**Background**

A fabrication shop welds the long and round seams of tanks, shells and beams laid beside a straight track. Welders now hold the torch from ladders. The shop needs a welding column and boom manipulator on a powered rail trolley, to carry an automatic welding head to the seam and move it steadily. We expect to build 60 a year.

**Goals**

- 2 m of vertical and 2 m of horizontal stroke. The tip reaches at least 2.2 m from the slew axis, and the boom's centreline comes down to 1.2 m above the rail or lower.
- Carries a 100 kg head at the tip in every position. Hanging the head on at full reach and height lowers the tip by 5 mm at most.
- Boom speed adjustable from 150 to 1,000 mm/min, for use as the welding feed. Lift at least 0.75 m/min, travel about 4 m/min.
- One person turns the boom through a full circle with at most 200 N at its end, and locks it.
- No single failure in the lift drive lets the boom drop more than 100 mm.
- A standing place for an operator at each end of the trolley.

**Constraints**

- Track: 38 kg/m railway rail, heads 68 mm wide and 1,200 mm apart.
- The head's slide bolts to four M12 threads on 90 x 140 mm and locates on two 10 mm dowels 90 mm apart. It needs 400 A welding current at 60 % duty and 48 V DC, 5 A, at the tip.
- Supply 380 V three-phase from a cabinet beside the track; the drive motors are rated at 500 W or less in total.
- Height up to 4.7 m above the rail; trolley within 2.6 m along the track and 2.0 m across it.
- Mass up to 3,000 kg, for the shop crane.
- Indoors, with weld spatter and grinding dust.

---

**What the head does to the machine**

The head is light but far out. I place the tip 510 to 2,530 mm from the slew axis. At full reach 981 N on 2.53 m gives 2.5 kN m, and the boom, about 210 kg with its centre 0.83 m out, adds 1.7. The column, ring and trolley therefore see 4.2 kN m.

Tipping is worst with the boom along the track, about an axle 560 mm from the middle. Head and boom tip with 100 x 1.97 + 210 x 0.27 = 254 kg m. The other 2,076 kg or so resist with 1,163, a factor of 4.6 on weight alone. The trolley can stay short, and hooks under the rail heads are a second safeguard.

**One boom, beside the column**

A telescopic boom would need less room behind, but it adds a second set of guides whose play shows at the tip. I take one 3,400 mm boom that runs through a carriage. Its tail then swings up to 2.89 m behind the axis, which I accept.

The boom is a 200 x 150 x 8 tube in S235. The column is a 240 x 160 box of 10 mm plates, because it needs windows and threads in its walls and a guard plate inside before it is closed. With the head hung on at the top, the column's rotation lowers the tip 1.4 mm (2.48 kN m over 2,735 mm, I = 60 x 10^6 mm4). The boom, reckoned as its tube alone, bends 0.7 mm. That is 2.1 of the 5 mm allowed; ring, rollers and deck take some of the rest.

**Rollers, not pads**

The column guides are 460 mm apart, so 4.2 kN m presses 9.1 kN on each of two of them. On sliding pads at a friction of 0.2 that costs 2 x 9.1 x 0.2 = 3.6 kN of extra lifting force, as much as the load itself. So I use eight like roller sets, four for the lift and four for the boom. Each has a 70 mm 42CrMo4 roller on two 6204 bearings, whose static capacity is about 13 kN together. An eccentric axle sets it to the rail, and two small eccentric rollers hold the rail's flanks.

The rails are C45 bar, welded on. After stress relief and straightening their heads are milled and ground to 30 x 14 mm. The column rail's centreline lies over the edge of the front plate, so the roller force enters that plate in its own plane.

**Lifting within 500 W**

Carriage, boom and head come to about 457 kg. A trapezoidal screw, 40 x 7, has an efficiency near 0.33. At 0.75 m/min it needs 4.5 kN x 12.5 mm/s / 0.33 / 0.9 = about 190 W. That means a 0.25 kW motor and 0.56 kW in all, and its nut would wear in grinding dust while it carries everything. I take two 12A chains with a counterweight inside the column.

The 79 kg weight leaves (457 - 79) x 9.81 = 3.7 kN to lift. On 25 teeth, pitch radius 76 mm, that is 282 N m. A 0.18 kW, 900 rpm brake motor gives 1.9 N m x 500 x 0.4 = 380 N m through a double worm gearbox, or 5 kN, where a load monitor stops it. The speed is 900 / 500 x 25 x 19.05 = 857 mm/min. One chain alone holds the 4.5 kN with nearly seven times in hand against its 31 kN.

**Catching a fall**

The chains end on a balance beam that pulls on a pawl through a link. Chain pull holds the pawl clear of a ladder on the column. A 1.3 kN spring on an arm of 44 mm works against the pull on 22 mm, so the pawl starts out below 2.6 kN and is fully out below 1.7. Carriage and boom alone pull at least 3.4 kN, so it stays in during normal work.

A stripped worm wheel is the harder case, because the counterweight still pulls. With 88 kg of weight and chains against 357 kg, the pull is 2 x 357 x 88 / 445 x 9.81 = 1.4 kN, and the pawl comes out. A 150 kg weight would keep about 2.2 kN on the chains and hold it partly in, so the weight stays light.

The rungs are 56 mm apart. A full drop brings 457 x 9.81 x 0.056 = 250 J, which a rung takes by bending about 5 mm at a mean of 50 kN. I estimate a peak of 67 kN. Should the counterweight itself fall, 2.19 m gives 1.7 kJ, and a 2 kJ buffer meets a 25 mm guard plate above the cables.

The pawl isn't good enough alone. At 67 kN it stops the load with 15 times its weight, far too much for the 13 kN rollers at full reach, and some 30 N m of drag in a stripped worm wheel keeps the pull above 1.7 kN. The sprocket shaft must get a second brake gearmotor, with 0.09 kW on each in place of the 0.18, so that either gearbox alone holds the 282 N m if the other strips. Still to be worked out are the longer shaft, a seat for the second gearbox beyond a sprocket, its motor's lead, and how the two worm gearboxes share the load. The pawl stays as a last resort.

**Boom feed and travel**

The boom needs a smooth, adjustable feed, so it gets a 0.06 kW inverter motor, a 160:1 planetary gearbox and a 20-tooth, module 2 pinion on a rack. At 1,400 rpm it runs 1,100 mm/min. The gearbox's 60 N m gives 3 kN; rolling friction, at 2 % of 12 kN of roller load, asks about 0.24. The axis is level, so it has no brake. If the head catches as the boom runs in at the top, 3 kN on 3.09 m is 9.3 kN m; with the 2.5 of head and boom that uses up all of the 11.4 that keep the trolley from tipping. So the inverter limits the push to 1 kN, a third of what the motor can give, for a factor of 2.

Travel uses a 0.25 kW brake motor and 225:1 worms: 1.68 x 225 x 0.4 = 150 N m, or 1.5 kN at the 200 mm wheels. With 2 % resistance 2,750 kg needs 0.54 kN. Stalled, the motor gives about twice its 1.5 kN; with the head caught at the top, (3 - 0.54) x 3.09 + 2.5 = 10.1 kN m comes too near the 11.4. So an inverter in the cabinet holds travel to 1.5 kN, which leaves about 1 at the head. Oldham couplings join the cross shaft to both driven wheels and take up what the welded frame is out of line. Each wheel sits between two UCP208 pillow blocks.

**A full turn with cables inside**

The column stands on a four-point ball ring and is turned by hand. If the boom jams, its drive may push 1 kN; for the lock I reckon with 3 kN at 210 mm from the axis, or 630 N m. Two screwed shoes at a radius of 276 mm hold that at about 7.6 kN each, with a friction of 0.15. A head caught at full reach in travel asks more: 0.96 kN on 2.53 m is 2.4 kN m, or 29 kN a shoe. Whether screws, barrels and flange bear that must be worked out before release; if not, the lock needs a locking pin as well.

A fixed stop 40 mm wide, met by the 40 mm pin at a radius of 88 mm, would cost 54 degrees of the turn. A loose ring with a dog, pushed between two buffered pegs, gives the full circle. Five torsion cables rise through the ring with 835 mm to twist in, so half a turn asks 216 degrees a metre of cables rated for 360. Four of them go on up a duct, and three of those pass the lift's drag chain. The welding and head leads continue through the boom's drag chain to sockets on a removable plate near the tip.

**Making and building it**

At 60 a year I want no casting patterns. Plates are laser cut, sections sawn, thin sheet folded, and the frames MAG welded. Both seats of the slewing ring are milled after welding. Shafts, axles and rollers are turned, and the teeth of rack and pinion are cut. Gearmotors, ring, chains and switches are bought.

The trolley gets its axles from below, then the ring and the column. The counterweight goes in from the top before the lift drive closes it. Then come carriage, chains, boom and cables. Dowel holes of the side-roller angles, anchor block and rack are reamed through both pieces together. To change a chain, a bolt pins the weight to the column's back, and two hand holes reach its anchors.

**Check against the brief**

The model below still has one lift gearmotor; without the second no machine may be released. Nor may one be released before the slewing lock has been worked out for 2.4 kN m and the inverters' limits, 1 kN on the boom and 1.5 kN on travel, have been measured on it.

- Strokes: met. There are 2,020 mm between steel stops on both axes, and the switches act within about 10 mm of each, so about 2,000 is used.
- Reach and low position: met, 2,530 mm and 1,069 mm above the rail.
- Payload of 100 kg: the lift has 5 kN for 3.7 plus 0.4 of rolling friction, and the rollers 13 kN for 9.1; slewing ring and welds are not worked out here, so the whole is to be tested under load.
- Tip sag: 2.1 mm from boom and column; the whole is to be tested.
- Speeds: lift 857 mm/min and travel 3.97 m/min, met. The boom's 1,100 is met; the low end, 110, needs a 10:1 range from the inverter and is to be tested.
- Slewing: the full circle is met. I estimate under 150 N m, or 88 N at the boom end that stands farther out, at least 1.7 m; force and lock are to be tested, the lock once it is worked out for 2.4 kN m.
- Drop: missed. The pawl takes 56 mm of pitch plus 5 mm of bending and its throw, but may stay in; the second lift gearmotor has to be worked out, and holding the load on one of the two is then to be tested.
- Standing places: met, a 340 x 1,250 mm tread at each end.
- Track, head mounting and tip supplies: met. The wheels measure 1,196 mm over their flange roots, between heads 1,200 apart; the tip plate has four M12 threads on 90 x 140 mm and two 10 mm dowel holes 90 mm apart; the sockets are for 400 A, on a 70 mm2 lead, and for 48 V, 5 A.
- Motor power: met, 490 W at 380 V.
- Height 4,220 mm above the rail, trolley 2,300 x 1,750 mm: met.
- Mass: met, 2,650 kg; the machine itself comes to about 2,290, and the rest is allowed for cabinet and leads.
- Spatter and dust: the slewing ring is sealed, chains and rack are not and still need covers; to be tested.

Weak spots: if the pawl ever has to catch, the bent rung must be renewed, and the shock is more than the rollers are rated for. If one chain breaks, the tilted balance beam levers on its stop, and its link carries 2.8 times the other chain's pull, about 12.5 kN; link, pins and beam have yet to be calculated for that and the shock. Each rail has a butt weld that must be ground flush. Chains and rack run open and need grease. The cables run unbroken through the column, so replacing one is slow.

design.py (build123d, millimetres) builds the pieces and their assembly, and ends with product, the parts list, where each made piece names the folder of its shop programs. Its other words: bodies: what moves as one, the first standing still; joins: how the copies of a body hold; joints: a tree, each at 0 in the pose drawn; stops: copies that meet at the end of a range; couples: gears, screws, belts and cables; followers: pushed along until they touch; rolls: how it runs on the floor; springs: their two ends; cables: drawn only; order: each copy with the way it comes from, and how far; show: about six seconds of the product at work; along: threaded on before the wire is fixed; pushed: stays until it is moved on; slings: cloth or cord fast to two bodies; carries: the load of its use; yearly: how many are made in a year; spec: the ratings, loads, sizes and flows of such a product; drives: what moves each axis; tools: tool points with their payload; tolerances: datums, sizes and fits that matter, by piece. Part 1 of 4:

FILE: design.py
"""Welding column and boom, 2 m x 2 m, on a powered rail trolley."""

import math

from build123d import *


# ---------------------------------------------------------------- sizes

X, Y, Z = Vector(1, 0, 0), Vector(0, 1, 0), Vector(0, 0, 1)
SIDES = (-1, 1)
PITCH = {4: 0.7, 5: 0.8, 6: 1, 8: 1.25, 10: 1.5, 12: 1.75, 14: 2, 16: 2}
CLEAR = {4: 4.5, 5: 5.5, 6: 6.6, 8: 9, 10: 11, 12: 13.5, 14: 15.5, 16: 17.5}
CAP_HEAD = {4: 7, 5: 8.5, 6: 10, 8: 13, 10: 16, 12: 18, 16: 24}
SOCKET = {4: 3, 5: 4, 6: 5, 8: 6, 10: 8, 12: 10, 16: 14}
COUNTERBORE = {8: 15, 10: 17, 12: 20}  # as deep as the head is high
FLATS = {4: 7, 6: 10, 10: 16, 12: 18, 14: 21, 16: 24}
KEYS = {6: (6, 3.5, 2.8), 10: (8, 5, 3.3), 12: (8, 5, 3.3)}  # DIN 6885 by width: height, depth in the shaft, depth in the hub
fine_pitch = 1.5
sunk = 2.24  # ISO 10642 head, in thread diameters
shrunk, tight, slip, sliding, running = 0.06, 0.02, 0.02, 0.04, 0.05  # fits, on the diameter

# Trolley
deck_length, deck_width, deck_top, skirt_low = 1600, 1500, 275, 40
deck_thick, skirt_thick = 30, 25
deck_under = deck_top - deck_thick
skirt_height = deck_under - skirt_low
inner_x, inner_y = deck_length / 2 - skirt_thick, deck_width / 2 - skirt_thick
girder_width, girder_height, girder_wall, girder_r, girder_x = 100, 200, 16, 24, 190
girder_z = deck_under - girder_height / 2
rib_y, deck_way, cable_way, bush_bore = 200, 100, 70, 60
bar_width, bar_height = 60, 75
bar_start = girder_x + girder_width / 2
tread_width, tread_depth, tread_thick = 1250, 340, 3
tread_window, tread_window_at = 60, (58, 535)
lug_length, lug_width, lug_height, lug_pitch, lug_rows, lug_columns = 22, 4, 1.5, 44, 7, 27
bearer_leg, bearer_wall, tread_rib_y, tread_rib_depth = 25, 4, 210, 90
bracket_thick, kerb_thick, kerb_top, kerb_height, bracket_low = 10, 6, 292, 35, 160
lifting_hook_thick, lifting_hook_y = 20, 695
gauge, track_head = 1200, 68  # the track is 38 kg/m railway rail; the gauge lies between its heads
rail_hook_thick, rail_hook_z, rail_hook_drop, rail_hook_span, rail_hook_play, rail_hook_toe = 15, 148, 90, 44, 12, 28
rail_hook_y = gauge / 2 + track_head + rail_hook_play + 2
tow_x, tow_y, tow_length, tow_width, tow_height, tow_thick, tow_window = -460, 432, 564, 136, 97, 4, 82
hatch_at, hatch_size, hatch_rim, hatch_thick = (488, 380), (386, 280), 25, 5
base_box_at, base_box_size = (20, 150), (240, 120, 70)
base_box_holes = [(s * 132, t * 40) for s in SIDES for t in SIDES]
deck_clip_at, deck_cable = (214, 680), 14

# Wheels and travel drive
axle_x, axle_d, axle_overhang = 560, 40, 28
pillow_height, pillow_length, pillow_bolts, pillow_width, pillow_foot, pillow_ring = 49, 184, 137, 54, 18, 50  # UCP208
axle_z = deck_under - bar_height - pillow_height
wheel_d, wheel_hub_d, wheel_bore, wheel_length, flange_root = 200, 60, 42, 95, 34
flange_play = 4  # at the flanges' roots, which is 9 where they meet the rail heads
wheel_y = (gauge - flange_play) / 2 - flange_root
bearing_y = (wheel_y - pillow_ring / 2, wheel_y + wheel_length + pillow_ring / 2)
idle_start_y, shaft_end_y = bearing_y[0] - axle_overhang, bearing_y[1] + axle_overhang
coupling_y, coupling_d, coupling_length, coupling_gap = 350, 80, 110, 30
cross_end_y, driven_start_y = coupling_y - coupling_gap / 2, coupling_y + coupling_gap / 2
shaft_d, stub_length = 35, 50
wheel_key, hub_key, gear_key = (12, 70), (10, 36), (10, 100)
hub_key_offset, cross_chamfer = 21, 0.4
coupling_keys = [s * (coupling_gap / 2 + hub_key_offset) for s in SIDES]
travel_y, travel_ratios = 160, (7.5, 30)
gear_plate_size, gear_plate_thick, gear_shim = (140, 190), 10, 2  # the shim is picked, 1 to 3, to bring the gearbox in line
gear_plate_holes = [(s * 50, t * 77) for s in SIDES for t in SIDES]

# Double worm gearmotors, about the output shaft
case_half, case_width, case_foot, case_top, sleeve_length = 72, 100, 86, 112, 120
main_centres, first_centres, first_x = 75, 40, 135
case_holes = [(s * 50, t * 35) for s in SIDES for t in SIDES]
motor_d, motor_length = 140, 220  # IEC frame 71
small_frame = 0.8  # IEC frame 56 against 71
breather_d, breather_height, breather_thread, breather_x = 40, 20, 12, 20
terminal_r, terminal_z, gland_reach = 84, 80, 55
rotor_steps = [(7, -88, -64), (9, -64, -36), (7, -36, 30), (33, 30, 120), (7, 120, 150), (45, 150, 156), (7, 156, 182), (56, 182, 200)]
worm_steps = [(10, -62, -36), (13, -36, 36), (10, 36, 126), (30, 126, 144), (10, 144, 162)]
sleeve_steps = [(25, -sleeve_length / 2, -14), (61, -14, 14), (25, 14, sleeve_length / 2)]
carrier_steps = [(12.5, -5, 20), (34, 20, 47.4)]

# Slew
# Both seats of the ring are milled after welding: the disc keeps a spigot for the inner ring, and the outer ring sits in a groove of the flange
disc_d, disc_stock, flange_d, flange_thick, seat_stock, seat_play = 650, 25, 476, 25, 3, 0.1
disc_thick = disc_stock - seat_stock
ring_d, ring_bore, race_d, ring_height, ring_step = 430, 260, 345, 56, 8
outer_circle, inner_circle, ring_bolts = 394, 296, 12
flange_bore_d, flange_sink, ring_sink = 25, 10, 17
spigot_seat_d, groove_bore, groove_d, vent_circle = ring_bore - seat_play, race_d - 5, ring_d + seat_play, 200
ring_z = deck_top + disc_thick
ring_top, spigot_top = ring_z + ring_height, deck_top + disc_stock
flange_z = ring_top - seat_stock
foot_z = flange_z + flange_thick
foot_drains = [(s * 15 + 30, s * 85) for s in SIDES]
access_hole_at = tuple(Vector(inner_circle / 2, 0).rotate(Axis.Z, 15))[:2]  # a plugged hole that the slew brings over each inner ring screw
clamp_x, barrel_d, barrel_length, barrel_z, barrel_bore, barrel_depth = 276, 55, 72, ring_z + 14, 30, 30
shoe_d, shoe_foot, shoe_height, clamp_screw_length = 68, 10, 40, 90
slew_pin_r, slew_pin_d, slew_pin_length, peg_r, peg_d, peg_length = 88, 40, 35, 83, 20, 35  # the pin passes over the pegs
peg_buffer_d, peg_buffer_height = 55, 13
stop_ring_bore, stop_ring_thick, stop_ring_play, dog_width, dog_tip_r = 224, 25, 1, 40, 48
dog_swing = math.degrees(math.asin((dog_width + slew_pin_d) / 2 / slew_pin_r))
peg_angle = math.radians(dog_swing) + math.asin((dog_width + peg_buffer_d) / 2 / peg_r)
pegs = [(-peg_r * math.cos(peg_angle), s * peg_r * math.sin(peg_angle)) for s in SIDES]

# Column
column_width, column_front, column_back, column_wall, column_length = 240, -50, 110, 10, 3555
column_x = (column_front + column_back) / 2
cap_z = foot_z + column_length
cap_length, cap_width, cap_thick, cap_x = 380, 310, 15, 25
foot_gusset, cap_gusset, cap_gusset_y, gusset_thick = (55, 55), (100, 65), 50, 10
# Column and boom are stress relieved and straightened after welding; then the rails' heads are milled and ground, and their feet stay as welded
rail_stock, column_rail_stock, boom_rail_stock, column_rail_length = 35, 35, 25, 3465
rail_width, rail_head, column_rail_height, boom_rail_height, rail_skim = 30, 14, 30, 20, 0.3
HALVES = (0.25, 0.75)  # each rail is two lengths, butt welded, because the longest milling table is 3 m
ladder_width, ladder_thick, ladder_pitch, ladder_rung, ladder_rungs, ladder_z = 80, 12, 56, 12, 48, 1046
duct_depth, duct_width, duct_wall, duct_r, duct_y, duct_z, duct_length = 120, 100, 4, 6, 5, 1066, 1590
window_z, window_size, entry_size, entry_pitch = 980, (112, 36), (148, 58, 17), 20
entry_holes = [(s * 65, t * 16) for s in SIDES for t in SIDES]
guard_z, guard_thick = 1015, 25  # it shuts the counterweight's shaft above the cables
riser_y, riser_clips_z, riser_cable = -20, (2900, 3250, 3600), 12

# Lift
lift_range, lift_ratios = (-520, 1500), (10, 50)
chain_pitch, chain_roller, chain_pin, chain_inside, chain_plate, chain_depth = 19.05, 11.91, 5.94, 12.6, 2.4, 17  # ISO 606 12A
sprocket_teeth, sprocket_width, sprocket_tip_d, sprocket_hub_d, sprocket_length = 25, 11.7, 161, 80, 62
seating_angle, flank_r, tooth_relief, tooth_relief_height = 130, 50, 2.5, 9.5  # ISO 606 tooth form for 12A
sprocket_r = chain_pitch / 2 / math.sin(math.pi / sprocket_teeth)
recess_d, recess_depth, end_washer_d, end_washer_thick = 56, 8, 50, 8
chain_x, chain_y, chain_slot = -110, 90, 34
front_links, rear_links = 103, 39
drive_plate_length, drive_plate_width, drive_plate_thick, drive_plate_x = 310, 250, 25, 10
drive_plate_holes = [(x, s * 98) for x in (-72, 138) for s in SIDES]
drive_z = cap_z + cap_thick + drive_plate_thick
sprocket_x, sprocket_z = chain_x + sprocket_r, drive_z + case_foot
motor_lead_at = (sprocket_x + first_x + terminal_r, case_width / 2 + terminal_z)
lift_key_y = 88
lift_shaft_length = sleeve_length + 2 * (sprocket_length - recess_depth) - 1
# The counterweight is light on purpose: should the sprockets run free, its chains must pull too little to hold the pawl in
weight_size, weight_hang, pad_d, pad_inset, pad_screw = (120, 200, 450), 40, 40, 55, 6
pad_thick = 8  # faced to suit the cast bar and the welded column as measured, to leave 2 a side
weight_buffer_d, weight_buffer_length, weight_buffer_stud = 100, 150, (12, 25)
# To change a chain, the carriage is run down, an M16 bolt pins the counterweight to the column's back, and two hand holes reach its anchors
weight_lock, hand_hole_y, hand_hole_z, hand_hole_size = (45, -200), 80, 3815, (56, 90)
anchor_length, anchor_neck = 70, 14

# Carriage and roller sets: u runs along a rail, v away from its edge, w away from the carriage plate
boom_z, plate_front, plate_thick = 1610, -110, 25
plate_back = plate_front + plate_thick
boom_roller_y, column_roller_z, plate_corner = 350, 230, (275, 205)
block_length, block_depth, block_wall, block_r, block_height, block_gap = 100, 70, 12, 6, 75, 3
plate_half_y, plate_half_z = boom_roller_y + block_length / 2, column_roller_z + block_length / 2
roller_d, roller_w, throw = 70, 41, 1
bearing_bore, bearing_d, bearing_width, shim_thick = 20, 47, 14, 2  # 6204
roller_width = 2 * bearing_width + shim_thick
journal_d, pilot_d, eccentric_length, axle_way = 25, 17, 93, 26
slot_width, slot_depth = 3, 3
angle_leg, angle_wall, angle_length, angle_screw_v, angle_screw_w = 45, 8, 100, 34, 11
angle_dowel_v, angle_dowel_w = 20, 12
follower_d, follower_width, follower_stud, follower_shank, follower_throw = 32, 14, 25, 12, 0.6  # CFES 12-1
follower_u, follower_washer = 72, 5
follower_w = (rail_width + follower_d) / 2 - tight  # each eccentric stud is turned until its roller bears on the rail
lift_post_d, lift_post_length, lift_post_screw, lift_post_x = 30, 52, 12, 47
boom_post_d, boom_post_length, boom_post_screw, boom_post_x = 25, 30, 8, -186
lug_section, lug_reach = (30, 20), 75
arm_front, arm_back, arm_y, arm_width, arm_height, arm_thick, brace_thick = -384, 133, 425, 110, 65, 3, 10
junction_at, junction_size = (295, 1430), (130, 80, 55)
face_clips, face_holes, switch_cable = [(130, 1376), (-86, 1374)], [(246, 1405), (246, 1435), (-266, 1405)], 6

# Fall arrest: the pawl's outline is given about its pivot. Its spring, 1.3 kN on an arm of 44, starts to throw it under 2.6 kN of chain pull
# and has it fully out under 1.7 kN. Carriage and boom pull 3.4 kN without a head, and 1.4 kN when they run away against the counterweight.
# In a catch the tail lands on the anchor block, and the rung takes up the drop by bending, at 67 kN at most; it is renewed afterwards.
anchor_width, anchor_thick, anchor_z, anchor_height, anchor_sink, cheek_thick = 100, 35, 1792, 164, 10, 25
anchor_screws = [(s * 28, z) for z in (14, 74) for s in SIDES]
anchor_dowels = [(s * 28, 44) for s in SIDES]
pivot_x, pivot_z, pivot_d, pin_d, eye_d, pawl_thick, cheek_top = -88, 1970, 20, 16, 16.5, 20, 30
pawl_ear, pawl_tip, pawl_swing, pawl_back, pawl_tail = (chain_x - pivot_x, 22), (20, -72), 13, -10, 52
pawl_neck, pawl_play = (17, -30), 1.2  # the play is along the pivot, between welded cheeks
pawl_heel, anchor_top = plate_front - pivot_x, anchor_z + anchor_height - pivot_z
link_size, link_r, link_centres, link_slot, link_play = 35, 17, 44, 38, 1.5  # the forks take plate as rolled
link_end = link_size / 2
beam_half, beam_top, beam_end, beam_thick, beam_belly = 105, 22, 16, 20, 17
beam_play = 6  # over the cheeks: when one chain breaks, the beam stops on a cheek at 7 degrees
spring_z, spring_d, spring_wire, spring_coils, spring_free, spring_pocket = 1926, 25, 4.5, 22, 184, 3
cup_d, cup_bore, cup_collar, cup_thread, cup_nose, cup_length, cup_floor = 32, 26, 44, 33, 30, 80, 6
spring_fitted = cup_length - cup_floor + anchor_thick + pawl_back - pawl_heel + spring_pocket
sensor_at = (pivot_x + pawl_back + 2, pivot_z - 64)  # at the edge of the pawl's leg, which uncovers it within 3 degrees
sensor_clips, sensor_cable = [(110, 1800), (110, 1520)], 4

# Boom
boom_range, boom_ratio = (-1070, 950), 160
boom_length, boom_height, boom_width, boom_wall, boom_r, boom_tip, boom_back = 3400, 200, 150, 8, 12, -1580, -135
tip_thick, tail_thick = 15, 6
tip_holes = [(s * 45, t * 70) for s in SIDES for t in SIDES]  # for the head's slide, M12
tip_dowels = [(s * 45, 0) for s in SIDES]  # they locate the slide
# The head's leads plug into a plate on the boom's back; it comes off to wire the sockets
socket_y, socket_way_d, socket_plate_size, socket_plate_thick = -1495, 50, (110, 150), 8
socket_plate_holes = [(s * 45, t * 65) for s in SIDES for t in SIDES]
tip_sockets, socket_length = {"Welding socket": (24, (0, 32)), "Head socket": (20, (0, -32))}, 23
boom_x, boom_front, boom_top = boom_back - boom_width / 2, boom_back - boom_width, boom_z + boom_height / 2
tube_length, tube_y = boom_length - tip_thick - tail_thick, boom_tip + tip_thick
module, pinion_teeth, pinion_y, pinion_width, pinion_hub, pinion_bore, backlash = 2, 20, 275, 20, (34, 22), 18, 0.15
pinion_r, pinion_key = module * pinion_teeth / 2, (6, 32)
pinion_x = boom_back + 2 + pinion_width + pinion_hub[1]
rack_teeth, rack_height, rack_width, rack_lead = 336, 25, 20, 158
rack_length = rack_teeth * math.pi * module
rack_screws, rack_dowels, rack_hole_v = [55 + 250 * k for k in range(9)], (180, 1930), 13
adjuster_size, adjuster_thick, spigot_d, planet_length = (150, 170), 12, 60, 118
adjuster_slots = [(s * 55, t * 65) for s in SIDES for t in SIDES]
planet_holes = [(s * 38, t * 38) for s in SIDES for t in SIDES]
shelf_front, shelf_back, shelf_thick = -385, -206, 8
hood_y, hood_length, hood_low, hood_top, hood_thick = -250, 130, 1545, 1765, 3
shelf_y = hood_y + hood_length
boom_ways = [(-200, boom_z + 25), (-200, boom_z - 25)]

# Drag chains
drag_r, drag_height, drag_wall, drag_bend_links = 125, 50, 5, 7
drag_pitch = 2 * drag_r * math.sin(math.pi / 2 / drag_bend_links)
drag_holes = (-22, 22)
boom_drag_width, boom_drag_links = 160, (22, 12)
boom_drag_at = Vector(-378, 1130, boom_top + shelf_thick + drag_height / 2 + drag_r)
lift_drag_width, lift_drag_links = 110, (23, 10)
lift_drag_at = Vector(10, column_width / 2 + drag_height / 2 + drag_r, 1322)
arm_z = boom_drag_at.Z + drag_r - drag_height / 2 - arm_thick
boom_drag_x = [boom_drag_at.X + boom_drag_width / 2 + h for h in drag_holes]
boom_drag_y = [boom_drag_at.Y - n * drag_pitch for n in boom_drag_links]
lift_drag_x = [lift_drag_at.X + lift_drag_width / 2 + h for h in drag_holes]
lift_drag_z = [lift_drag_at.Z + n * drag_pitch for n in lift_drag_links]
hanger_thick, hanger_y = 6, lift_drag_at.Y + drag_r + drag_height / 2

# Cable ways, strain relief and earth screws
carriage_cable, welding_lead, head_cable, earth_wire = 12, 16, 10, 5
face_hole_d, cap_hole_d, boom_way_d = 12, 20, 25
chain_lanes = {carriage_cable: 36, welding_lead: 62, head_cable: 88}
# Earth, lift motor, head, welding lead and carriage: each cable's size, its place in the bundle at the slew axis, and its y in the entry frame
column_cables = [(cable, lane, (k - 2) * entry_pitch) for k, (cable, lane) in enumerate(
    [(earth_wire, (10, -18)), (riser_cable, (-4, -20)), (head_cable, (-10, -8)), (welding_lead, (4, 0)), (carriage_cable, (10, 16))])]
cable_sag = 50
relief_z, relief_span, relief_height, relief_screws = 2790, (22, 102), 42, (48, 76.5)
trolley_earth, column_earth, carriage_earth = (-200, 150), (-70, 800), (385, 1540)
earth_lug_length, earth_lug_r, earth_clip_z = 20, 3.8, 860

# Limit switches (EN 50047) and their strikers
switch_size, switch_holes, switch_tip, switch_tail, switch_press, switch_gap = 30, (-10, 10), 35, 60, 4, 36
striker_length, striker_width, striker_height, striker_mitre, striker_screws = 90, 25, 15, 60, (-9, 9)
striker_lead = striker_length / 2 - striker_height * math.tan(math.radians(striker_mitre)) - 2
boom_switch_x, boom_switch_y, lift_switch_x = -215, -10, -25
bracket_y, bracket_foot, bracket_leg, bracket_z, bracket_height, switch_sheet = -55, 34, 85, 1412, 70, 3
bracket_holes = [(-22, 14), (-22, 56)]
stand_size, stand_wall = (80, 24), 5
boom_switch_z = boom_z - boom_height / 2 - striker_height + switch_press - switch_tip
lift_switch_y = -column_width / 2 - striker_height + switch_press - switch_tip

# Places that follow from the sizes
column_edge = column_width / 2 + column_rail_height
boom_edge = boom_height / 2 + boom_rail_height
boom_switches = [boom_switch_y + s * switch_gap / 2 for s in SIDES]
lift_switches = [boom_z + s * switch_gap / 2 for s in SIDES]
boom_strikers = [y + end + s * striker_lead for y, end, s in zip(boom_switches, boom_range, SIDES)]
lift_strikers = [z + end + s * striker_lead for z, end, s in zip(lift_switches, lift_range, SIDES)]
boom_posts = [end + s * (plate_half_y + angle_leg + boom_post_d / 2) for end, s in zip(boom_range, SIDES)]
lift_posts = [boom_z + end + s * (plate_half_z + lift_post_d / 2) for end, s in zip(lift_range, SIDES)]
rack_y = pinion_y + rack_lead * math.pi * module
hatch_screws = [(s * (hatch_size[0] - hatch_rim) / 2, t * (hatch_size[1] - hatch_rim) / 2) for s in SIDES for t in SIDES]
hatch_gland = (axle_x - first_x - terminal_r, travel_y + case_width / 2 + terminal_z)
rail_hook_holes = [(s * rail_hook_span / 2, 0) for s in SIDES]
junction_holes = [(0, s * (junction_size[1] / 2 + 8)) for s in SIDES]
beam_z = pivot_z + pawl_ear[1] + link_centres
beam_foot = Vector(anchor_width / 2, pivot_z + cheek_top + beam_play - beam_z)
beam_swing = math.degrees(math.asin((beam_play - beam_foot.Y) / beam_foot.length) - math.asin(-beam_foot.Y / beam_foot.length))
roller_sets = [(Vector(plate_front, s * boom_roller_y, boom_z + t * boom_edge), Y * s, Z * t, -X) for t in SIDES for s in SIDES] + [
    (Vector(plate_back, t * column_edge, boom_z + s * column_roller_z), Z * s, Y * t, X) for t in SIDES for s in SIDES]


def circle_of(diameter, count):
    return [(diameter / 2 * math.cos(k * math.tau / count), diameter / 2 * math.sin(k * math.tau / count)) for k in range(count)]


def shifted(spots, u, v):
    return [(a + u, b + v) for a, b in spots]


def chain_pins():
    """The lift chain's pins about the sprocket, from the balance beam to the counterweight."""
    step = math.tau / sprocket_teeth
    wrap = [(-sprocket_r * math.cos(k * step), sprocket_r * math.sin(k * step)) for k in range(sprocket_teeth // 2 + 2)]
    return [(-sprocket_r, -k * chain_pitch) for k in range(front_links, 0, -1)] + wrap + [(wrap[-1][0], wrap[-1][1] - k * chain_pitch) for k in range(1, rear_links + 1)]


front_eye_z = sprocket_z + chain_pins()[0][1]
rear_eye_x, rear_eye_z = sprocket_x + chain_pins()[-1][0], sprocket_z + chain_pins()[-1][1]
weight_top = rear_eye_z - weight_hang
pad_seats = [(way * (abs(way.dot(Vector(weight_size))) / 2) - Z * z, way) for z in (pad_inset, weight_size[2] - pad_inset) for way in (X, -X, Y, -Y)]
tread_lugs = [(x, y, 45 if (i + j) % 2 else -45)
              for i in range(lug_rows) for j in range(lug_columns)
              for x, y in [(tread_depth / 2 + (i - lug_rows // 2) * lug_pitch, (j - lug_columns // 2) * lug_pitch)]
              if max(abs(x - tread_window_at[0]), abs(abs(y) - tread_window_at[1])) > tread_window / 2 + lug_length]


# ---------------------------------------------------------------- features

def outline(corners, plane=Plane.XY):
    """A polygon; a third number at a corner chamfers it."""
    points = []
    for before, corner, after in zip([corners[-1], *corners], corners, [*corners[1:], corners[0]]):
        here = Vector(corner[:2])
        points += [here + (Vector(p[:2]) - here).normalized() * corner[2] for p in (before, after)] if len(corner) > 2 else [here]
    with BuildSketch(plane) as sketch:
        Polygon(*points, align=None)
    return sketch.sketch


def half_section(corners):
    """Corners (radius, z) of a turned piece."""
    return outline(corners, Plane.XZ)


def box_section(width, height, wall, radius):
    with BuildSketch() as sketch:
        RectangleRounded(width, height, radius)
        if radius > wall:
            RectangleRounded(width - 2 * wall, height - 2 * wall, radius - wall, mode=Mode.SUBTRACT)
        else:
            Rectangle(width - 2 * wall, height - 2 * wall, mode=Mode.SUBTRACT)
    return sketch.sketch


def angle_section(leg, wall):
    return outline([(0, 0), (leg, 0), (leg, wall), (wall, wall), (wall, leg), (0, leg)])


def folded_section(middle, thick):
    """Sheet along a middle line, folded with an inside radius of one thickness."""
    with BuildSketch() as sketch:
        with BuildLine():
            FilletPolyline(*middle, radius=1.5 * thick)
        trace(line_width=thick)
    return sketch.sketch


def face_at(origin, normal, x_dir=None):
    return Plane(origin, x_dir=x_dir or (Y if abs(Vector(normal).X) > 0.5 else X), z_dir=normal)


def top(z):
    return Plane.XY.offset(z)


def drill(plane, spots, diameter, depth):
    """Plain holes, and through threads at their major diameter."""
    with Locations(plane), Locations(*spots):
        Cylinder(diameter / 2, depth, align=(Align.CENTER, Align.CENTER, Align.MAX), mode=Mode.SUBTRACT)


def countersink(plane, spots, size, depth):
    head, hole = sunk * size / 2, CLEAR[size] / 2
    drill(plane, spots, CLEAR[size], depth)
    with Locations(plane), Locations(*spots):
        Cone(hole, head, head - hole, align=(Align.CENTER, Align.CENTER, Align.MAX), mode=Mode.SUBTRACT)


def tap_blind(plane, spots, size, depth):
    core, floor = (size - PITCH[size]) / 2, depth + 3 * PITCH[size]
    drill(plane, spots, size, depth)
    drill(plane, spots, 2 * core, floor)
    with Locations(plane.offset(-floor)), Locations(*spots):
        Cone(0, core, core / math.tan(math.radians(59)), align=(Align.CENTER, Align.CENTER, Align.MAX), mode=Mode.SUBTRACT)


def block(xs, ys, zs, mode=Mode.ADD):
    with Locations((sum(xs) / 2, sum(ys) / 2, sum(zs) / 2)):
        Box(*(abs(b - a) for a, b in (xs, ys, zs)), mode=mode)


def rounds(plane, steps, room=0, mode=Mode.ADD):
    """Cylinders (radius, from, to) along a plane's normal."""
    for radius, start, end in steps:
        with Locations(plane.offset((start + end) / 2)):
            Cylinder(radius + room, end - start + 2 * room, mode=mode)


def shaft_keyway(diameter, key, z):
    with BuildSketch(Plane((diameter / 2 - KEYS[key[0]][1], 0, z), x_dir=Z, z_dir=X)) as seat:
        SlotOverall(key[1], key[0])
    extrude(seat.sketch, amount=diameter, mode=Mode.SUBTRACT)


def hub_keyway(bore, width, start, end):
    block((0, bore / 2 + KEYS[width][2]), (-width / 2, width / 2), (start, end), Mode.SUBTRACT)


def driver_slot(z):
    block((-slot_width / 2, slot_width / 2), (-30, 30), (z - slot_depth, z), Mode.SUBTRACT)


def hexagon(flats, start, end, mode=Mode.ADD):
    with BuildSketch(top(start)) as sketch:
        RegularPolygon(flats / 2, 6, major_radius=False)
    extrude(sketch.sketch, amount=end - start, mode=mode)


# ---------------------------------------------------------------- trolley

def make_deck():
    with BuildPart() as deck:
        with BuildSketch():
            Rectangle(deck_length, deck_width)
            Circle(deck_way / 2, mode=Mode.SUBTRACT)
            with Locations(hatch_at):
                RectangleRounded(hatch_size[0] - 2 * hatch_rim, hatch_size[1] - 2 * hatch_rim, 20, mode=Mode.SUBTRACT)
        extrude(amount=deck_thick)
        tap_blind(top(deck_thick), [*shifted(hatch_screws, *hatch_at), (deck_clip_at[0] + deck_cable + 2, deck_clip_at[1])], 5, 12)
        tap_blind(face_at((axle_x, travel_y, 0), -Z), gear_plate_holes, 10, 20)
    return deck.part


def make_side_plate():
    with BuildPart() as plate:
        with BuildSketch():
            Rectangle(deck_length, skirt_height, align=(Align.CENTER, Align.MIN))
        extrude(amount=skirt_thick)
    return plate.part


def make_socket_side_plate():
    centre = (base_box_at[0], base_box_at[1] - skirt_low)
    with BuildPart() as plate:
        add(make_side_plate())
        drill(top(skirt_thick), [(0, girder_z - skirt_low)], cable_way, skirt_thick)
        drill(top(skirt_thick), shifted(base_box_holes, *centre) + shifted([trolley_earth], 0, -skirt_low), 6, skirt_thick)
    return plate.part


def make_end_plate():
    with BuildPart() as plate:
        with BuildSketch():
            Rectangle(2 * inner_y, skirt_height, align=(Align.CENTER, Align.MIN))
        extrude(amount=skirt_thick)
        # The rail hooks hang in the upper holes off the track and in the lower ones on it
        tap_blind(top(skirt_thick), [spot for s in SIDES for drop in (0, rail_hook_drop) for spot in shifted(rail_hook_holes, s * rail_hook_y, rail_hook_z - skirt_low - drop)], 10, 15)
    return plate.part


def make_girder():
    with BuildPart() as girder:
        extrude(box_section(girder_width, girder_height, girder_wall, girder_r), amount=2 * inner_y)
    return girder.part


def make_rib():
    with BuildPart() as rib:
        with BuildSketch():
            Rectangle(2 * girder_x - girder_width, girder_height)
            Circle(cable_way / 2, mode=Mode.SUBTRACT)
        extrude(amount=skirt_thick)
    return rib.part


def make_bearing_bar():
    with BuildPart() as bar:
        block((bar_start - axle_x, inner_x - axle_x), (-bar_width / 2, bar_width / 2), (-bar_height, 0))
        tap_blind(top(0), [(s * pillow_bolts / 2, 0) for s in SIDES], 14, 26)
    return bar.part


def make_tread_plate():
    with BuildPart() as lug:
        with BuildSketch():
            Rectangle(lug_length + 2 * lug_height, lug_width + 2 * lug_height)
        extrude(amount=lug_height, taper=45)
    with BuildPart() as tread:
        with BuildSketch():
            Rectangle(tread_depth, tread_width, align=(Align.MIN, Align.CENTER))
            with Locations(*[(tread_window_at[0], s * tread_window_at[1]) for s in SIDES]):
                Rectangle(tread_window, tread_window, mode=Mode.SUBTRACT)
        extrude(amount=tread_thick)
        for z, mode in ((tread_thick, Mode.ADD), (0, Mode.SUBTRACT)):
            with Locations(*[Location((x, y, z), (0, 0, turn)) for x, y, turn in tread_lugs]):
                add(lug.part, mode=mode)
    return tread.part


def make_tread_bracket():
    reach, depth = tread_depth + kerb_thick, kerb_top - bracket_low
    with BuildPart() as bracket:
        with BuildSketch():
            add(outline([(0, 0), (0, -depth), (30, -depth), (reach, -kerb_height - 10), (reach, 0)]))
            add(outline([(50, -45), (50, -100), (215, -55), (215, -45)]), mode=Mode.SUBTRACT)
        extrude(amount=bracket_thick)
    return bracket.part


def make_tread_bearer():
    with BuildPart() as bearer:
        extrude(angle_section(bearer_leg, bearer_wall), amount=tread_width / 2, both=True)
    return bearer.part


def make_tread_rib():
    leg, wall, far = bearer_leg, bearer_wall, tread_depth
    with BuildPart() as rib:
        extrude(outline([(0, -leg), (0, -tread_rib_depth), (30, -tread_rib_depth), (far - wall, -leg), (far - wall, -wall, wall), (far - leg, -wall), (far - leg, 0),
                         (leg, 0), (leg, -wall), (wall, -wall, wall), (wall, -leg)]), amount=bracket_thick)
    return rib.part


def make_kerb():
    with BuildPart() as kerb:
        Box(kerb_thick, kerb_height, tread_width)
    return kerb.part


def make_lifting_hook():
    with BuildPart() as hook:
        with BuildSketch() as side:
            add(outline([(0, 0), (0, -92), (52, -92), (56, -118), (80, -118), (84, -62), (40, 0)]))
            fillet(side.vertices().filter_by(lambda v: v.X > 1), 8)
        extrude(amount=lifting_hook_thick)
    return hook.part


def make_rail_hook():
    with BuildPart() as hook:
        with BuildSketch() as side:
            add(outline([(-38, 17), (-38, -17), (-2, -17), (-2, -84), (-2 - rail_hook_toe, -84), (-2 - rail_hook_toe, -104), (38, -104), (38, 17)]))
            fillet(side.vertices(), 6)
        extrude(amount=rail_hook_thick)
        drill(top(rail_hook_thick), rail_hook_holes, CLEAR[10], rail_hook_thick)
    return hook.part


def make_tow_arm():
    # Tows the cabinet's trailing cable along the track
    side, roof = (tow_width - tow_thick) / 2, tow_height - tow_thick / 2
    with BuildPart() as arm:
        extrude(folded_section([(-side, 0), (-side, roof), (side, roof), (side, 0)], tow_thick), amount=tow_length, dir=Z)
        block((side - 2.5 * tow_thick, tow_width), (0, tow_height), (tow_length - tow_window, tow_length), Mode.SUBTRACT)
    return arm.part


def make_tow_arm_floor():
    with BuildPart() as floor:
        with BuildSketch():
            Rectangle(tow_width - 2 * tow_thick, tow_length, align=(Align.CENTER, Align.MIN))
        extrude(amount=tow_thick)
    return floor.part


def make_tow_arm_end():
    with BuildPart() as end:
        with BuildSketch():
            Rectangle(tow_width, tow_height, align=(Align.CENTER, Align.MIN))
        extrude(amount=tow_thick)
    return end.part


def make_hatch_cover():
    with BuildPart() as cover:
        with BuildSketch():
            RectangleRounded(*hatch_size, 6)
        extrude(amount=hatch_thick)
        countersink(top(hatch_thick), hatch_screws, 5, hatch_thick)
        drill(top(hatch_thick), shifted([hatch_gland], -hatch_at[0], -hatch_at[1]), 25, hatch_thick)
    return cover.part


def make_wheel():
    bore, hub, tread = wheel_bore / 2, wheel_hub_d / 2, wheel_d / 2
    with BuildPart() as wheel:
        revolve(half_section([(bore, 0, 1), (hub, 0, 1), (hub, 12), (axle_z, 12, 3), (axle_z, flange_root - 4, 3), (tread, flange_root), (tread, wheel_length - 10, 3),
                              (hub, wheel_length - 10), (hub, wheel_length, 1), (bore, wheel_length, 1)]), Axis.Z)
        hub_keyway(wheel_bore, wheel_key[0], 0, wheel_length)
    return wheel.part


def wheel_seat(start_y):
    """The outer part of a wheel's shaft; the seat's shoulders lie between the two pillow blocks."""
    journal, seat, near, far, end = (axle_d + tight) / 2, (wheel_bore + shrunk) / 2, wheel_y - start_y, wheel_y + wheel_length - start_y, shaft_end_y - start_y
    return [(journal, near), (seat, near, 0.3), (seat, far, 0.3), (journal, far), (journal, end, 1), (0, end)]


def make_idle_shaft():
    with BuildPart() as shaft:
        revolve(half_section([(0, 0), ((axle_d + tight) / 2, 0, 1), *wheel_seat(idle_start_y)]), Axis.Z)
        shaft_keyway(wheel_bore, wheel_key, wheel_y + wheel_length / 2 - idle_start_y)
    return shaft.part


def make_driven_shaft():
    stub = (shaft_d - sliding) / 2
    with BuildPart() as shaft:
        revolve(half_section([(0, 0), (stub, 0, 1), (stub, stub_length), ((axle_d + tight) / 2, stub_length, 1), *wheel_seat(driven_start_y)]), Axis.Z)
        shaft_keyway(wheel_bore, wheel_key, wheel_y + wheel_length / 2 - driven_start_y)
        shaft_keyway(shaft_d, hub_key, hub_key_offset)
    return shaft.part


def make_cross_shaft():
    r = (shaft_d - sliding) / 2
    with BuildPart() as shaft:
        revolve(half_section([(0, -cross_end_y), (r, -cross_end_y, cross_chamfer), (r, cross_end_y, cross_chamfer), (0, cross_end_y)]), Axis.Z)
        for s in SIDES:
            shaft_keyway(shaft_d, hub_key, s * (cross_end_y - hub_key_offset))
        shaft_keyway(shaft_d, gear_key, travel_y)
    return shaft.part


def make_gearbox_plate():
    with BuildPart() as plate:
        with BuildSketch():
            RectangleRounded(*gear_plate_size, 10)
        extrude(amount=gear_plate_thick)
        countersink(top(gear_plate_thick), case_holes, 10, gear_plate_thick)
        drill(top(gear_plate_thick), gear_plate_holes, CLEAR[10], gear_plate_thick)
    return plate.part


def make_gearbox_shim():
    with BuildPart() as shim:
        with BuildSketch():
            RectangleRounded(*gear_plate_size, 10)
        extrude(amount=gear_shim)
        drill(top(gear_shim), gear_plate_holes, CLEAR[10], gear_shim)
    return shim.part


# ---------------------------------------------------------------- slew

def make_seat_disc():
    way, spigot, rim = cable_way / 2, spigot_seat_d / 2, disc_d / 2
    with BuildPart() as disc:
        revolve(half_section([(way, 0), (rim, 0), (rim, disc_thick), (spigot, disc_thick), (spigot, disc_stock), (way, disc_stock)]), Axis.Z)
        drill(top(disc_thick), circle_of(inner_circle, ring_bolts), 16, disc_thick)
        drill(top(disc_stock), pegs, peg_d, disc_stock)
        drill(top(disc_stock), circle_of(vent_circle, 4), CLEAR[6], disc_stock)  # they vent the gap under it for welding
    return disc.part


def make_stop_ring():
    """Lies loose in the slewing ring. The slew pin pushes its dog on to a buffered peg, which leaves one full turn."""
    with BuildPart() as stop:
        with BuildSketch() as plan:
            Circle((ring_bore - stop_ring_play) / 2)
            Circle(stop_ring_bore / 2, mode=Mode.SUBTRACT)
            with Locations((-dog_tip_r, 0)):
                Rectangle(stop_ring_bore / 2 - dog_tip_r + 5, dog_width, align=(Align.MAX, Align.CENTER))
            fillet(plan.vertices().filter_by(lambda v: v.X < 0), 2)
        extrude(amount=stop_ring_thick)
    return stop.part


def make_foot_flange():
    with BuildPart() as flange:
        with BuildSketch():
            Circle(flange_d / 2)
            Rectangle(2 * clamp_x - 24, barrel_d + 15)
            with Locations(*[(s * clamp_x, 0) for s in SIDES]):
                Circle(barrel_d / 2, mode=Mode.SUBTRACT)
            Circle(cable_way / 2, mode=Mode.SUBTRACT)
            with Locations(access_hole_at):
                Circle(axle_way / 2, mode=Mode.SUBTRACT)
        extrude(amount=flange_thick)
        with BuildSketch():
            Circle(groove_d / 2)
            Circle(groove_bore / 2, mode=Mode.SUBTRACT)
        extrude(amount=seat_stock, mode=Mode.SUBTRACT)
        drill(top(flange_thick), circle_of(outer_circle, ring_bolts), CLEAR[16], flange_thick)
        drill(top(flange_thick), circle_of(outer_circle, ring_bolts), flange_bore_d, flange_sink)
        drill(top(flange_thick), foot_drains, CLEAR[6], flange_thick)
    return flange.part


def make_slew_pin():
    with BuildPart() as pin:
        Cylinder(slew_pin_d / 2, slew_pin_length, align=(Align.CENTER, Align.CENTER, Align.MIN))
    return pin.part


def make_clamp_barrel():
    r, bore = barrel_d / 2, barrel_bore / 2
    with BuildPart() as barrel:
        revolve(half_section([(bore, 0, 1), (r, 0, 1), (r, barrel_length, 2), (8, barrel_length), (8, barrel_depth), (bore, barrel_depth)]), Axis.Z)
    return barrel.part


def make_clamp_shoe():
    stem = barrel_bore / 2 - 0.15
    with BuildPart() as shoe:
        revolve(half_section([(0, 0), (shoe_d / 2, 0, 1), (shoe_d / 2, shoe_foot, 2), (stem, shoe_foot), (stem, shoe_height, 1), (0, shoe_height)]), Axis.Z)
    return shoe.part


# ---------------------------------------------------------------- column

def make_column_front():
    with BuildPart() as plate:
        with BuildSketch():
            Rectangle(column_width, column_length, align=(Align.CENTER, Align.MIN))
        extrude(amount=column_wall)
    return plate.part


def make_column_back():
    with BuildPart() as plate:
        add(make_column_front())
        with BuildSketch():
            with Locations((0, window_z - foot_z)):
                RectangleRounded(*window_size, 6)
            with Locations(*[(s * hand_hole_y, hand_hole_z - foot_z) for s in SIDES]):
                RectangleRounded(*hand_hole_size, 10)
        extrude(amount=column_wall, mode=Mode.SUBTRACT)
        drill(top(column_wall), [(weight_lock[0], round(weight_top - lift_range[0] + weight_lock[1]) - foot_z)], 20, column_wall)
        drill(top(column_wall), shifted([column_earth], 0, -foot_z), 6, column_wall)
        drill(top(column_wall), [(column_earth[0] + 10, earth_clip_z - foot_z), *shifted(entry_holes, 0, window_z - foot_z)], 5, column_wall)
        drill(top(column_wall), [(riser_y + riser_cable + 2, z - foot_z) for z in riser_clips_z], 5, column_wall)
    return plate.part


def column_side():
    with BuildSketch() as side, Locations((column_x, 0)):
        Rectangle(column_back - column_front - 2 * column_wall, column_length, align=(Align.CENTER, Align.MIN))
    return side.sketch


def make_column_stop_side():
    with BuildPart() as plate:
        extrude(column_side(), amount=column_wall)
        drill(top(column_wall), [(lift_post_x, z - foot_z) for z in lift_posts], lift_post_screw, column_wall)
        drill(top(column_wall), [(lift_switch_x + switch_size / 2, z + s - foot_z) for z in lift_strikers for s in striker_screws], 5, column_wall)
    return plate.part


def make_column_chain_side():
    with BuildPart() as plate:
        extrude(column_side(), amount=column_wall)
        drill(top(column_wall), [(x, lift_drag_z[0] - foot_z) for x in lift_drag_x], 6, column_wall)
        drill(top(column_wall), [(x, relief_z - foot_z) for x in relief_screws], 5, column_wall)
    return plate.part


def make_guard_plate():
    with BuildPart() as plate:
        with BuildSketch():
            Rectangle(column_back - column_front - 2 * column_wall, column_width - 2 * column_wall)
        extrude(amount=guard_thick)
    return plate.part


def guide_rail(height, length):
    foot, head, shoulder = rail_stock / 2, rail_width / 2, height - rail_head
    with BuildPart() as rail:
        extrude(outline([(-foot, 0), (foot, 0), (foot, shoulder), (head, shoulder), (head, height), (-head, height), (-head, shoulder), (-foot, shoulder)]), amount=length / 2, both=True)
    return rail.part


def make_column_rail():
    return guide_rail(column_rail_height, column_rail_length / 2)


def gusset(size):
    with BuildPart() as plate:
        extrude(outline([(0, 0), (size[0], 0), (size[0], 6), (6, size[1]), (0, size[1])]), amount=gusset_thick)
    return plate.part


def make_foot_gusset():
    return gusset(foot_gusset)


def make_cap_gusset():
    return gusset(cap_gusset)


def make_cap():
    with BuildPart() as cap:
        with BuildSketch():
            with Locations((cap_x, 0)):
                RectangleRounded(cap_length, cap_width, 4)
            with Locations((column_x, 0)):
                RectangleRounded(column_back - column_front - 2 * column_wall, column_width - 2 * column_wall, 6, mode=Mode.SUBTRACT)
            with Locations(*[(chain_x, s * chain_y) for s in SIDES]):
                RectangleRounded(chain_slot, chain_slot, 6, mode=Mode.SUBTRACT)
        extrude(amount=cap_thick)
        drill(top(cap_thick), drive_plate_holes, CLEAR[10], cap_thick)
        drill(top(cap_thick), [motor_lead_at], cap_hole_d, cap_thick)
    return cap.part


def make_ladder():
    with BuildPart() as ladder:
        with BuildSketch():
            Rectangle(ladder_width, ladder_rungs * ladder_pitch + ladder_rung, align=(Align.CENTER, Align.MIN))
            with Locations(*[(0, (ladder_pitch + ladder_rung) / 2 + k * ladder_pitch) for k in range(ladder_rungs)]):
                RectangleRounded(ladder_width - 2 * ladder_rung, ladder_pitch - ladder_rung, 6, mode=Mode.SUBTRACT)
        extrude(amount=ladder_thick)
    return ladder.part


def make_cable_duct():
    with BuildPart() as duct:
        extrude(box_section(duct_depth, duct_width, duct_wall, duct_r), amount=duct_length)
    return duct.part


def stop_post(diameter, length, screw):
    r, hole, bore = diameter / 2, CLEAR[screw] / 2, COUNTERBORE[screw] / 2
    with BuildPart() as post:
        revolve(half_section([(hole, 0), (r, 0, 0.5), (r, length, 1), (bore, length), (bore, length - screw), (hole, length - screw)]), Axis.Z)
    return post.part


def make_lift_stop():
    return stop_post(lift_post_d, lift_post_length, lift_post_screw)


def make_boom_stop():
    return stop_post(boom_post_d, boom_post_length, boom_post_screw)


def make_striker():
    half, ramp = striker_length / 2, striker_height * math.tan(math.radians(striker_mitre))
    with BuildPart() as striker:
        extrude(outline([(-half, 0), (half, 0), (half - ramp, striker_height), (ramp - half, striker_height)], Plane.XZ), amount=striker_width / 2, both=True)
        countersink(top(striker_height), [(s, 0) for s in striker_screws], 5, striker_height)
    return striker.part


# ---------------------------------------------------------------- lift

def make_drive_plate():
    with BuildPart() as plate:
        with BuildSketch():
            with Locations((drive_plate_x, 0)):
                RectangleRounded(drive_plate_length, drive_plate_width, 6)
            with Locations(*[(x, s * chain_y) for x in (chain_x, rear_eye_x) for s in SIDES]):
                RectangleRounded(chain_slot, chain_slot, 6, mode=Mode.SUBTRACT)
        extrude(amount=drive_plate_thick)
        drill(top(drive_plate_thick), drive_plate_holes, 10, drive_plate_thick)
        countersink(face_at((sprocket_x, 0, 0), -Z), case_holes, 10, drive_plate_thick)
    return plate.part


def make_lift_shaft():
    r, half = (shaft_d - sliding) / 2, lift_shaft_length / 2
    with BuildPart() as shaft:
        revolve(half_section([(0, -half), (r, -half, 1), (r, half, 1), (0, half)]), Axis.Z)
        shaft_keyway(shaft_d, gear_key, 0)
        for s in SIDES:
            shaft_keyway(shaft_d, hub_key, s * lift_key_y)
            tap_blind(face_at(Z * s * half, Z * s), [(0, 0)], 10, 20)
    return shaft.part


def sprocket_outline():
    """ISO 606 teeth: a seat for each roller, and flanks that run on from its ends to the tips."""
    seat, step, tip = chain_roller / 2 + 0.1, 360 / sprocket_teeth, sprocket_tip_d / 2
    first, second, lean = X * sprocket_r, (X * sprocket_r).rotate(Axis.Z, step), X.rotate(Axis.Z, 180 - seating_angle / 2)
    foot, centre = first + lean * seat, first + lean * (seat + flank_r)
    lag = X.get_angle(centre) - math.degrees(math.acos((tip ** 2 + centre.length ** 2 - flank_r ** 2) / (2 * tip * centre.length)))
    rise, fall = (Vector(tip, 0).rotate(Axis.Z, turn) for turn in (lag, step - lag))
    heel = Vector(foot.X, -foot.Y).rotate(Axis.Z, step)
    with BuildSketch() as sketch:
        with BuildLine():
            for k in range(sprocket_teeth):
                a, b, c, d, e, root = (p.rotate(Axis.Z, k * step) for p in (foot, rise, fall, heel, foot.rotate(Axis.Z, step), second * (1 - seat / sprocket_r)))
                RadiusArc(a, b, -flank_r)
                RadiusArc(b, c, -tip)
                RadiusArc(c, d, -flank_r)
                ThreePointArc(d, root, e)
        make_face()
    return sketch.sketch


sprocket_teeth_z = chain_y - (sleeve_length + sprocket_width) / 2


def make_sprocket():
    bore, hub, floor, tip = shaft_d / 2, sprocket_hub_d / 2, sprocket_length - recess_depth, sprocket_tip_d / 2
    with BuildPart() as sprocket:
        revolve(half_section([(bore, 0, 1), (25, 0, 1), (25, sprocket_teeth_z), (hub, sprocket_teeth_z), (hub, sprocket_length, 2),
                              (recess_d / 2, sprocket_length, 1), (recess_d / 2, floor), (bore, floor)]), Axis.Z)
        with BuildSketch(top(sprocket_teeth_z)):
            add(sprocket_outline())
            Circle(hub - 1, mode=Mode.SUBTRACT)
        extrude(amount=sprocket_width)
        for side, way in ((sprocket_teeth_z, 1), (sprocket_teeth_z + sprocket_width, -1)):  # the relief leads the chain's plates over the tips
            revolve(half_section([(tip - tooth_relief_height, side), (tip + tooth_relief_height, side), (tip + tooth_relief_height, side + way * 2 * tooth_relief)]), Axis.Z, mode=Mode.SUBTRACT)
        hub_keyway(shaft_d, hub_key[0], 0, sprocket_length)
    return sprocket.part


def make_end_washer():
    with BuildPart() as washer:
        revolve(half_section([(0, 0), (end_washer_d / 2, 0, 0.5), (end_washer_d / 2, end_washer_thick, 1), (0, end_washer_thick)]), Axis.Z)
        countersink(top(end_washer_thick), [(0, 0)], 10, end_washer_thick)
    return washer.part


def make_counterweight():
    with BuildPart() as weight:
        Box(*weight_size, align=(Align.CENTER, Align.CENTER, Align.MAX))
        tap_blind(top(0), [(rear_eye_x - column_x, s * chain_y) for s in SIDES], 10, 34)
        tap_blind(face_at(X * weight_size[0] / 2, X), [weight_lock], 16, 24)
        for seat, way in pad_seats:
            tap_blind(face_at(seat, way), [(0, 0)], pad_screw, 18)
        tap_blind(face_at(Z * -weight_size[2], -Z), [(0, 0)], weight_buffer_stud[0], weight_buffer_stud[1] + 3)
    return weight.part


def make_guide_pad():
    with BuildPart() as pad:
        revolve(half_section([(0, 0), (pad_d / 2, 0), (pad_d / 2, pad_thick, 2), (0, pad_thick)]), Axis.Z)
        drill(top(pad_thick), [(0, 0)], sunk * pad_screw, 2)
        countersink(top(pad_thick - 2), [(0, 0)], pad_screw, pad_thick - 2)
    return pad.part


# ---------------------------------------------------------------- carriage

def set_spot(number, u, v, w):
    origin, along, away, out = roller_sets[number]
    return origin + along * u + away * v + out * w


def make_carriage_plate():
    corners = [(plate_half_y, -plate_corner[1]), (plate_half_y, plate_corner[1]), (plate_corner[0], plate_half_z), (-plate_corner[0], plate_half_z)]
    face = Plane((0, -boom_z, plate_thick))
    with BuildPart() as plate:
        extrude(outline(corners + [(-y, -z) for y, z in corners]), amount=plate_thick)
        drill(face, [tuple(set_spot(k, 0, roller_d / 2, 0))[1:] for k in range(len(roller_sets))], axle_way, plate_thick)
        drill(face, [(pinion_y, boom_z)], spigot_d, plate_thick)
        drill(face, shifted(adjuster_slots, pinion_y, boom_z) + shifted(anchor_screws + anchor_dowels, 0, anchor_z), 10, plate_thick)
        drill(face, face_holes, face_hole_d, plate_thick)
        tap_blind(face, shifted(junction_holes, *junction_at) + shifted(sensor_clips, -10, 0), 5, 12)
        tap_blind(face, [carriage_earth], 6, 12)
        tap_blind(face_at(Vector(), -Z), [(y, boom_z - z) for y, z in shifted(bracket_holes, bracket_y, bracket_z) + shifted(face_clips, 0, -switch_cable - 4)], 5, 12)
    return plate.part


def make_roller_block():
    axle_at = roller_d / 2 - block_gap
    with BuildPart() as housing:
        extrude(box_section(block_length, block_depth, block_wall, block_r), amount=block_height)
        drill(face_at((0, -block_depth / 2, axle_at), -Y), [(0, 0)], journal_d, block_wall)
        drill(face_at((0, block_depth / 2, axle_at), Y), [(0, 0)], pilot_d, block_wall)
        for s in SIDES:
            for v, w in ((angle_screw_v, angle_screw_w), (angle_dowel_v, angle_dowel_w)):
                drill(face_at((s * block_length / 2, roller_w - block_depth / 2, v - block_gap), X * s), [(t * w, 0) for t in SIDES], 8, block_wall)
    return housing.part


def make_roller():
    r, seat, half = roller_d / 2, (bearing_d - tight) / 2, roller_width / 2  # the seats are N7
    with BuildPart() as roller:
        revolve(half_section([(seat, -half, 0.5), (r, -half, 1), (r, half, 1), (seat, half, 0.5), (seat, shim_thick / 2), (seat - 3, shim_thick / 2),
                              (seat - 3, -shim_thick / 2), (seat, -shim_thick / 2)]), Axis.Z)
    return roller.part


shoulder_w, seat_end_w = roller_w - roller_width / 2, block_depth - block_wall - 0.5
relief = 4  # thread run-out


def make_eccentric_axle():
    head, pilot = (journal_d - running) / 2, (pilot_d - running) / 2
    with BuildPart() as axle:
        revolve(half_section([(0, 0), (head, 0, 1), (head, shoulder_w), (pilot, shoulder_w), (pilot, block_depth - 1), (6.5, block_depth - 1), (6.5, block_depth - 1 + relief),
                              (8, block_depth - 1 + relief), (8, eccentric_length, 1.5), (0, eccentric_length)]), Axis.Z)
        rounds(Plane((throw, 0, 0)), [((bearing_bore - slip / 2) / 2, shoulder_w, seat_end_w)])
        driver_slot(eccentric_length)
    return axle.part


def make_side_roller_angle():
    with BuildPart() as angle:
        extrude(angle_section(angle_leg, angle_wall), amount=angle_length / 2, both=True)
        drill(face_at((follower_u - block_length / 2, 0, 0), -Y), [(0, s * follower_w) for s in SIDES], 12, angle_wall)
        drill(face_at((0, angle_screw_v - block_gap, 0), -X), [(0, s * angle_screw_w) for s in SIDES], CLEAR[8], angle_wall)
        drill(face_at((0, angle_dowel_v - block_gap, 0), -X), [(0, s * angle_dowel_w) for s in SIDES], 8, angle_wall)
    return angle.part

def make_stop_lug():
    with BuildPart() as lug:
        Box(*lug_section, lug_reach, align=(Align.CENTER, Align.CENTER, Align.MIN))
    return lug.part


def make_switch_stand():
    depth = lift_switch_x - plate_back
    with BuildPart() as stand:
        extrude(box_section(depth, stand_size[0], stand_wall, stand_wall), amount=stand_size[1] / 2, both=True)
        drill(face_at(X * depth / 2, X), [(z - boom_z + h, 0) for z in lift_switches for h in switch_holes], 4, stand_wall)
    return stand.part


def make_switch_bracket():
    half, reach = switch_sheet / 2, boom_switch_x - plate_front
    with BuildPart() as bracket:
        extrude(folded_section([(-half, -bracket_foot), (-half, half), (reach + half, half), (reach + half, bracket_leg)], switch_sheet), amount=bracket_height, dir=Z)
        drill(face_at(Vector(), X), bracket_holes, CLEAR[5], switch_sheet)
        drill(face_at((reach + switch_sheet, -bracket_y, boom_switch_z - bracket_z), X), [(y + h, 0) for y in boom_switches for h in switch_holes], CLEAR[4], switch_sheet)
    return bracket.part


def make_arm_brace():
    with BuildPart() as brace:
        extrude(outline([(305, 1800), (398, 1800), (445, 1860), (465, arm_z), (366, arm_z), (325, 1890), (305, 1860)], Plane((0, -arm_z, 0))), amount=brace_thick)
    return brace.part


def make_cable_arm():
    """A trough along z, from its front end; x is across it."""
    side, floor = (arm_width - arm_thick) / 2, arm_thick / 2
    with BuildPart() as arm:
        extrude(folded_section([(-side, arm_height), (-side, floor), (side, floor), (side, arm_height)], arm_thick), amount=arm_back - arm_front, dir=Z)
        block((side - 2.5 * arm_thick, arm_width), (0, arm_height), (0, boom_drag_at.X + boom_drag_width + 8 - arm_front), Mode.SUBTRACT)
        under = face_at((-arm_y, 0, -arm_front), -Y)
        drill(under, [(boom_drag_y[1], x) for x in boom_drag_x], CLEAR[6], arm_thick)
        with BuildSketch(under), Locations((hanger_y - 19, lift_drag_at.X + 45)):
            RectangleRounded(34, 100, 8)
        extrude(amount=-arm_thick, mode=Mode.SUBTRACT)
    return arm.part


def make_arm_end():
    with BuildPart() as end:
        with BuildSketch():
            Rectangle(arm_width, arm_height, align=(Align.CENTER, Align.MIN))
        extrude(amount=arm_thick)
    return end.part


def make_chain_hanger():
    drop = arm_z - lift_drag_z[1]
    with BuildPart() as hanger:
        with BuildSketch():
            Rectangle(lift_drag_width, drop + drag_height / 2, align=(Align.CENTER, Align.MAX))
        extrude(amount=hanger_thick)
        drill(top(hanger_thick), [(h, -drop) for h in drag_holes], 6, hanger_thick)
    return hanger.part


def make_adjusting_plate():
    with BuildPart() as plate:
        with BuildSketch():
            RectangleRounded(*adjuster_size, 8)
            Circle((spigot_d + 1) / 2, mode=Mode.SUBTRACT)
            with Locations(*adjuster_slots):
                SlotOverall(16, 12, rotation=90, mode=Mode.SUBTRACT)
        extrude(amount=adjuster_thick)
        countersink(face_at(Vector(), -Z), planet_holes, 8, adjuster_thick)
    return plate.part


# ---------------------------------------------------------------- fall arrest

def make_anchor_block():
    with BuildPart() as anchor:
        block((-anchor_width / 2, anchor_width / 2), (0, anchor_height), (-anchor_thick, 0))
        drill(top(0), anchor_screws, CLEAR[10], anchor_thick)
        drill(top(0), anchor_screws, COUNTERBORE[10], anchor_sink)
        drill(top(0), anchor_dowels, 10, anchor_thick)
        drill(top(0), [(0, spring_z - anchor_z)], cup_thread, anchor_thick)
    return anchor.part
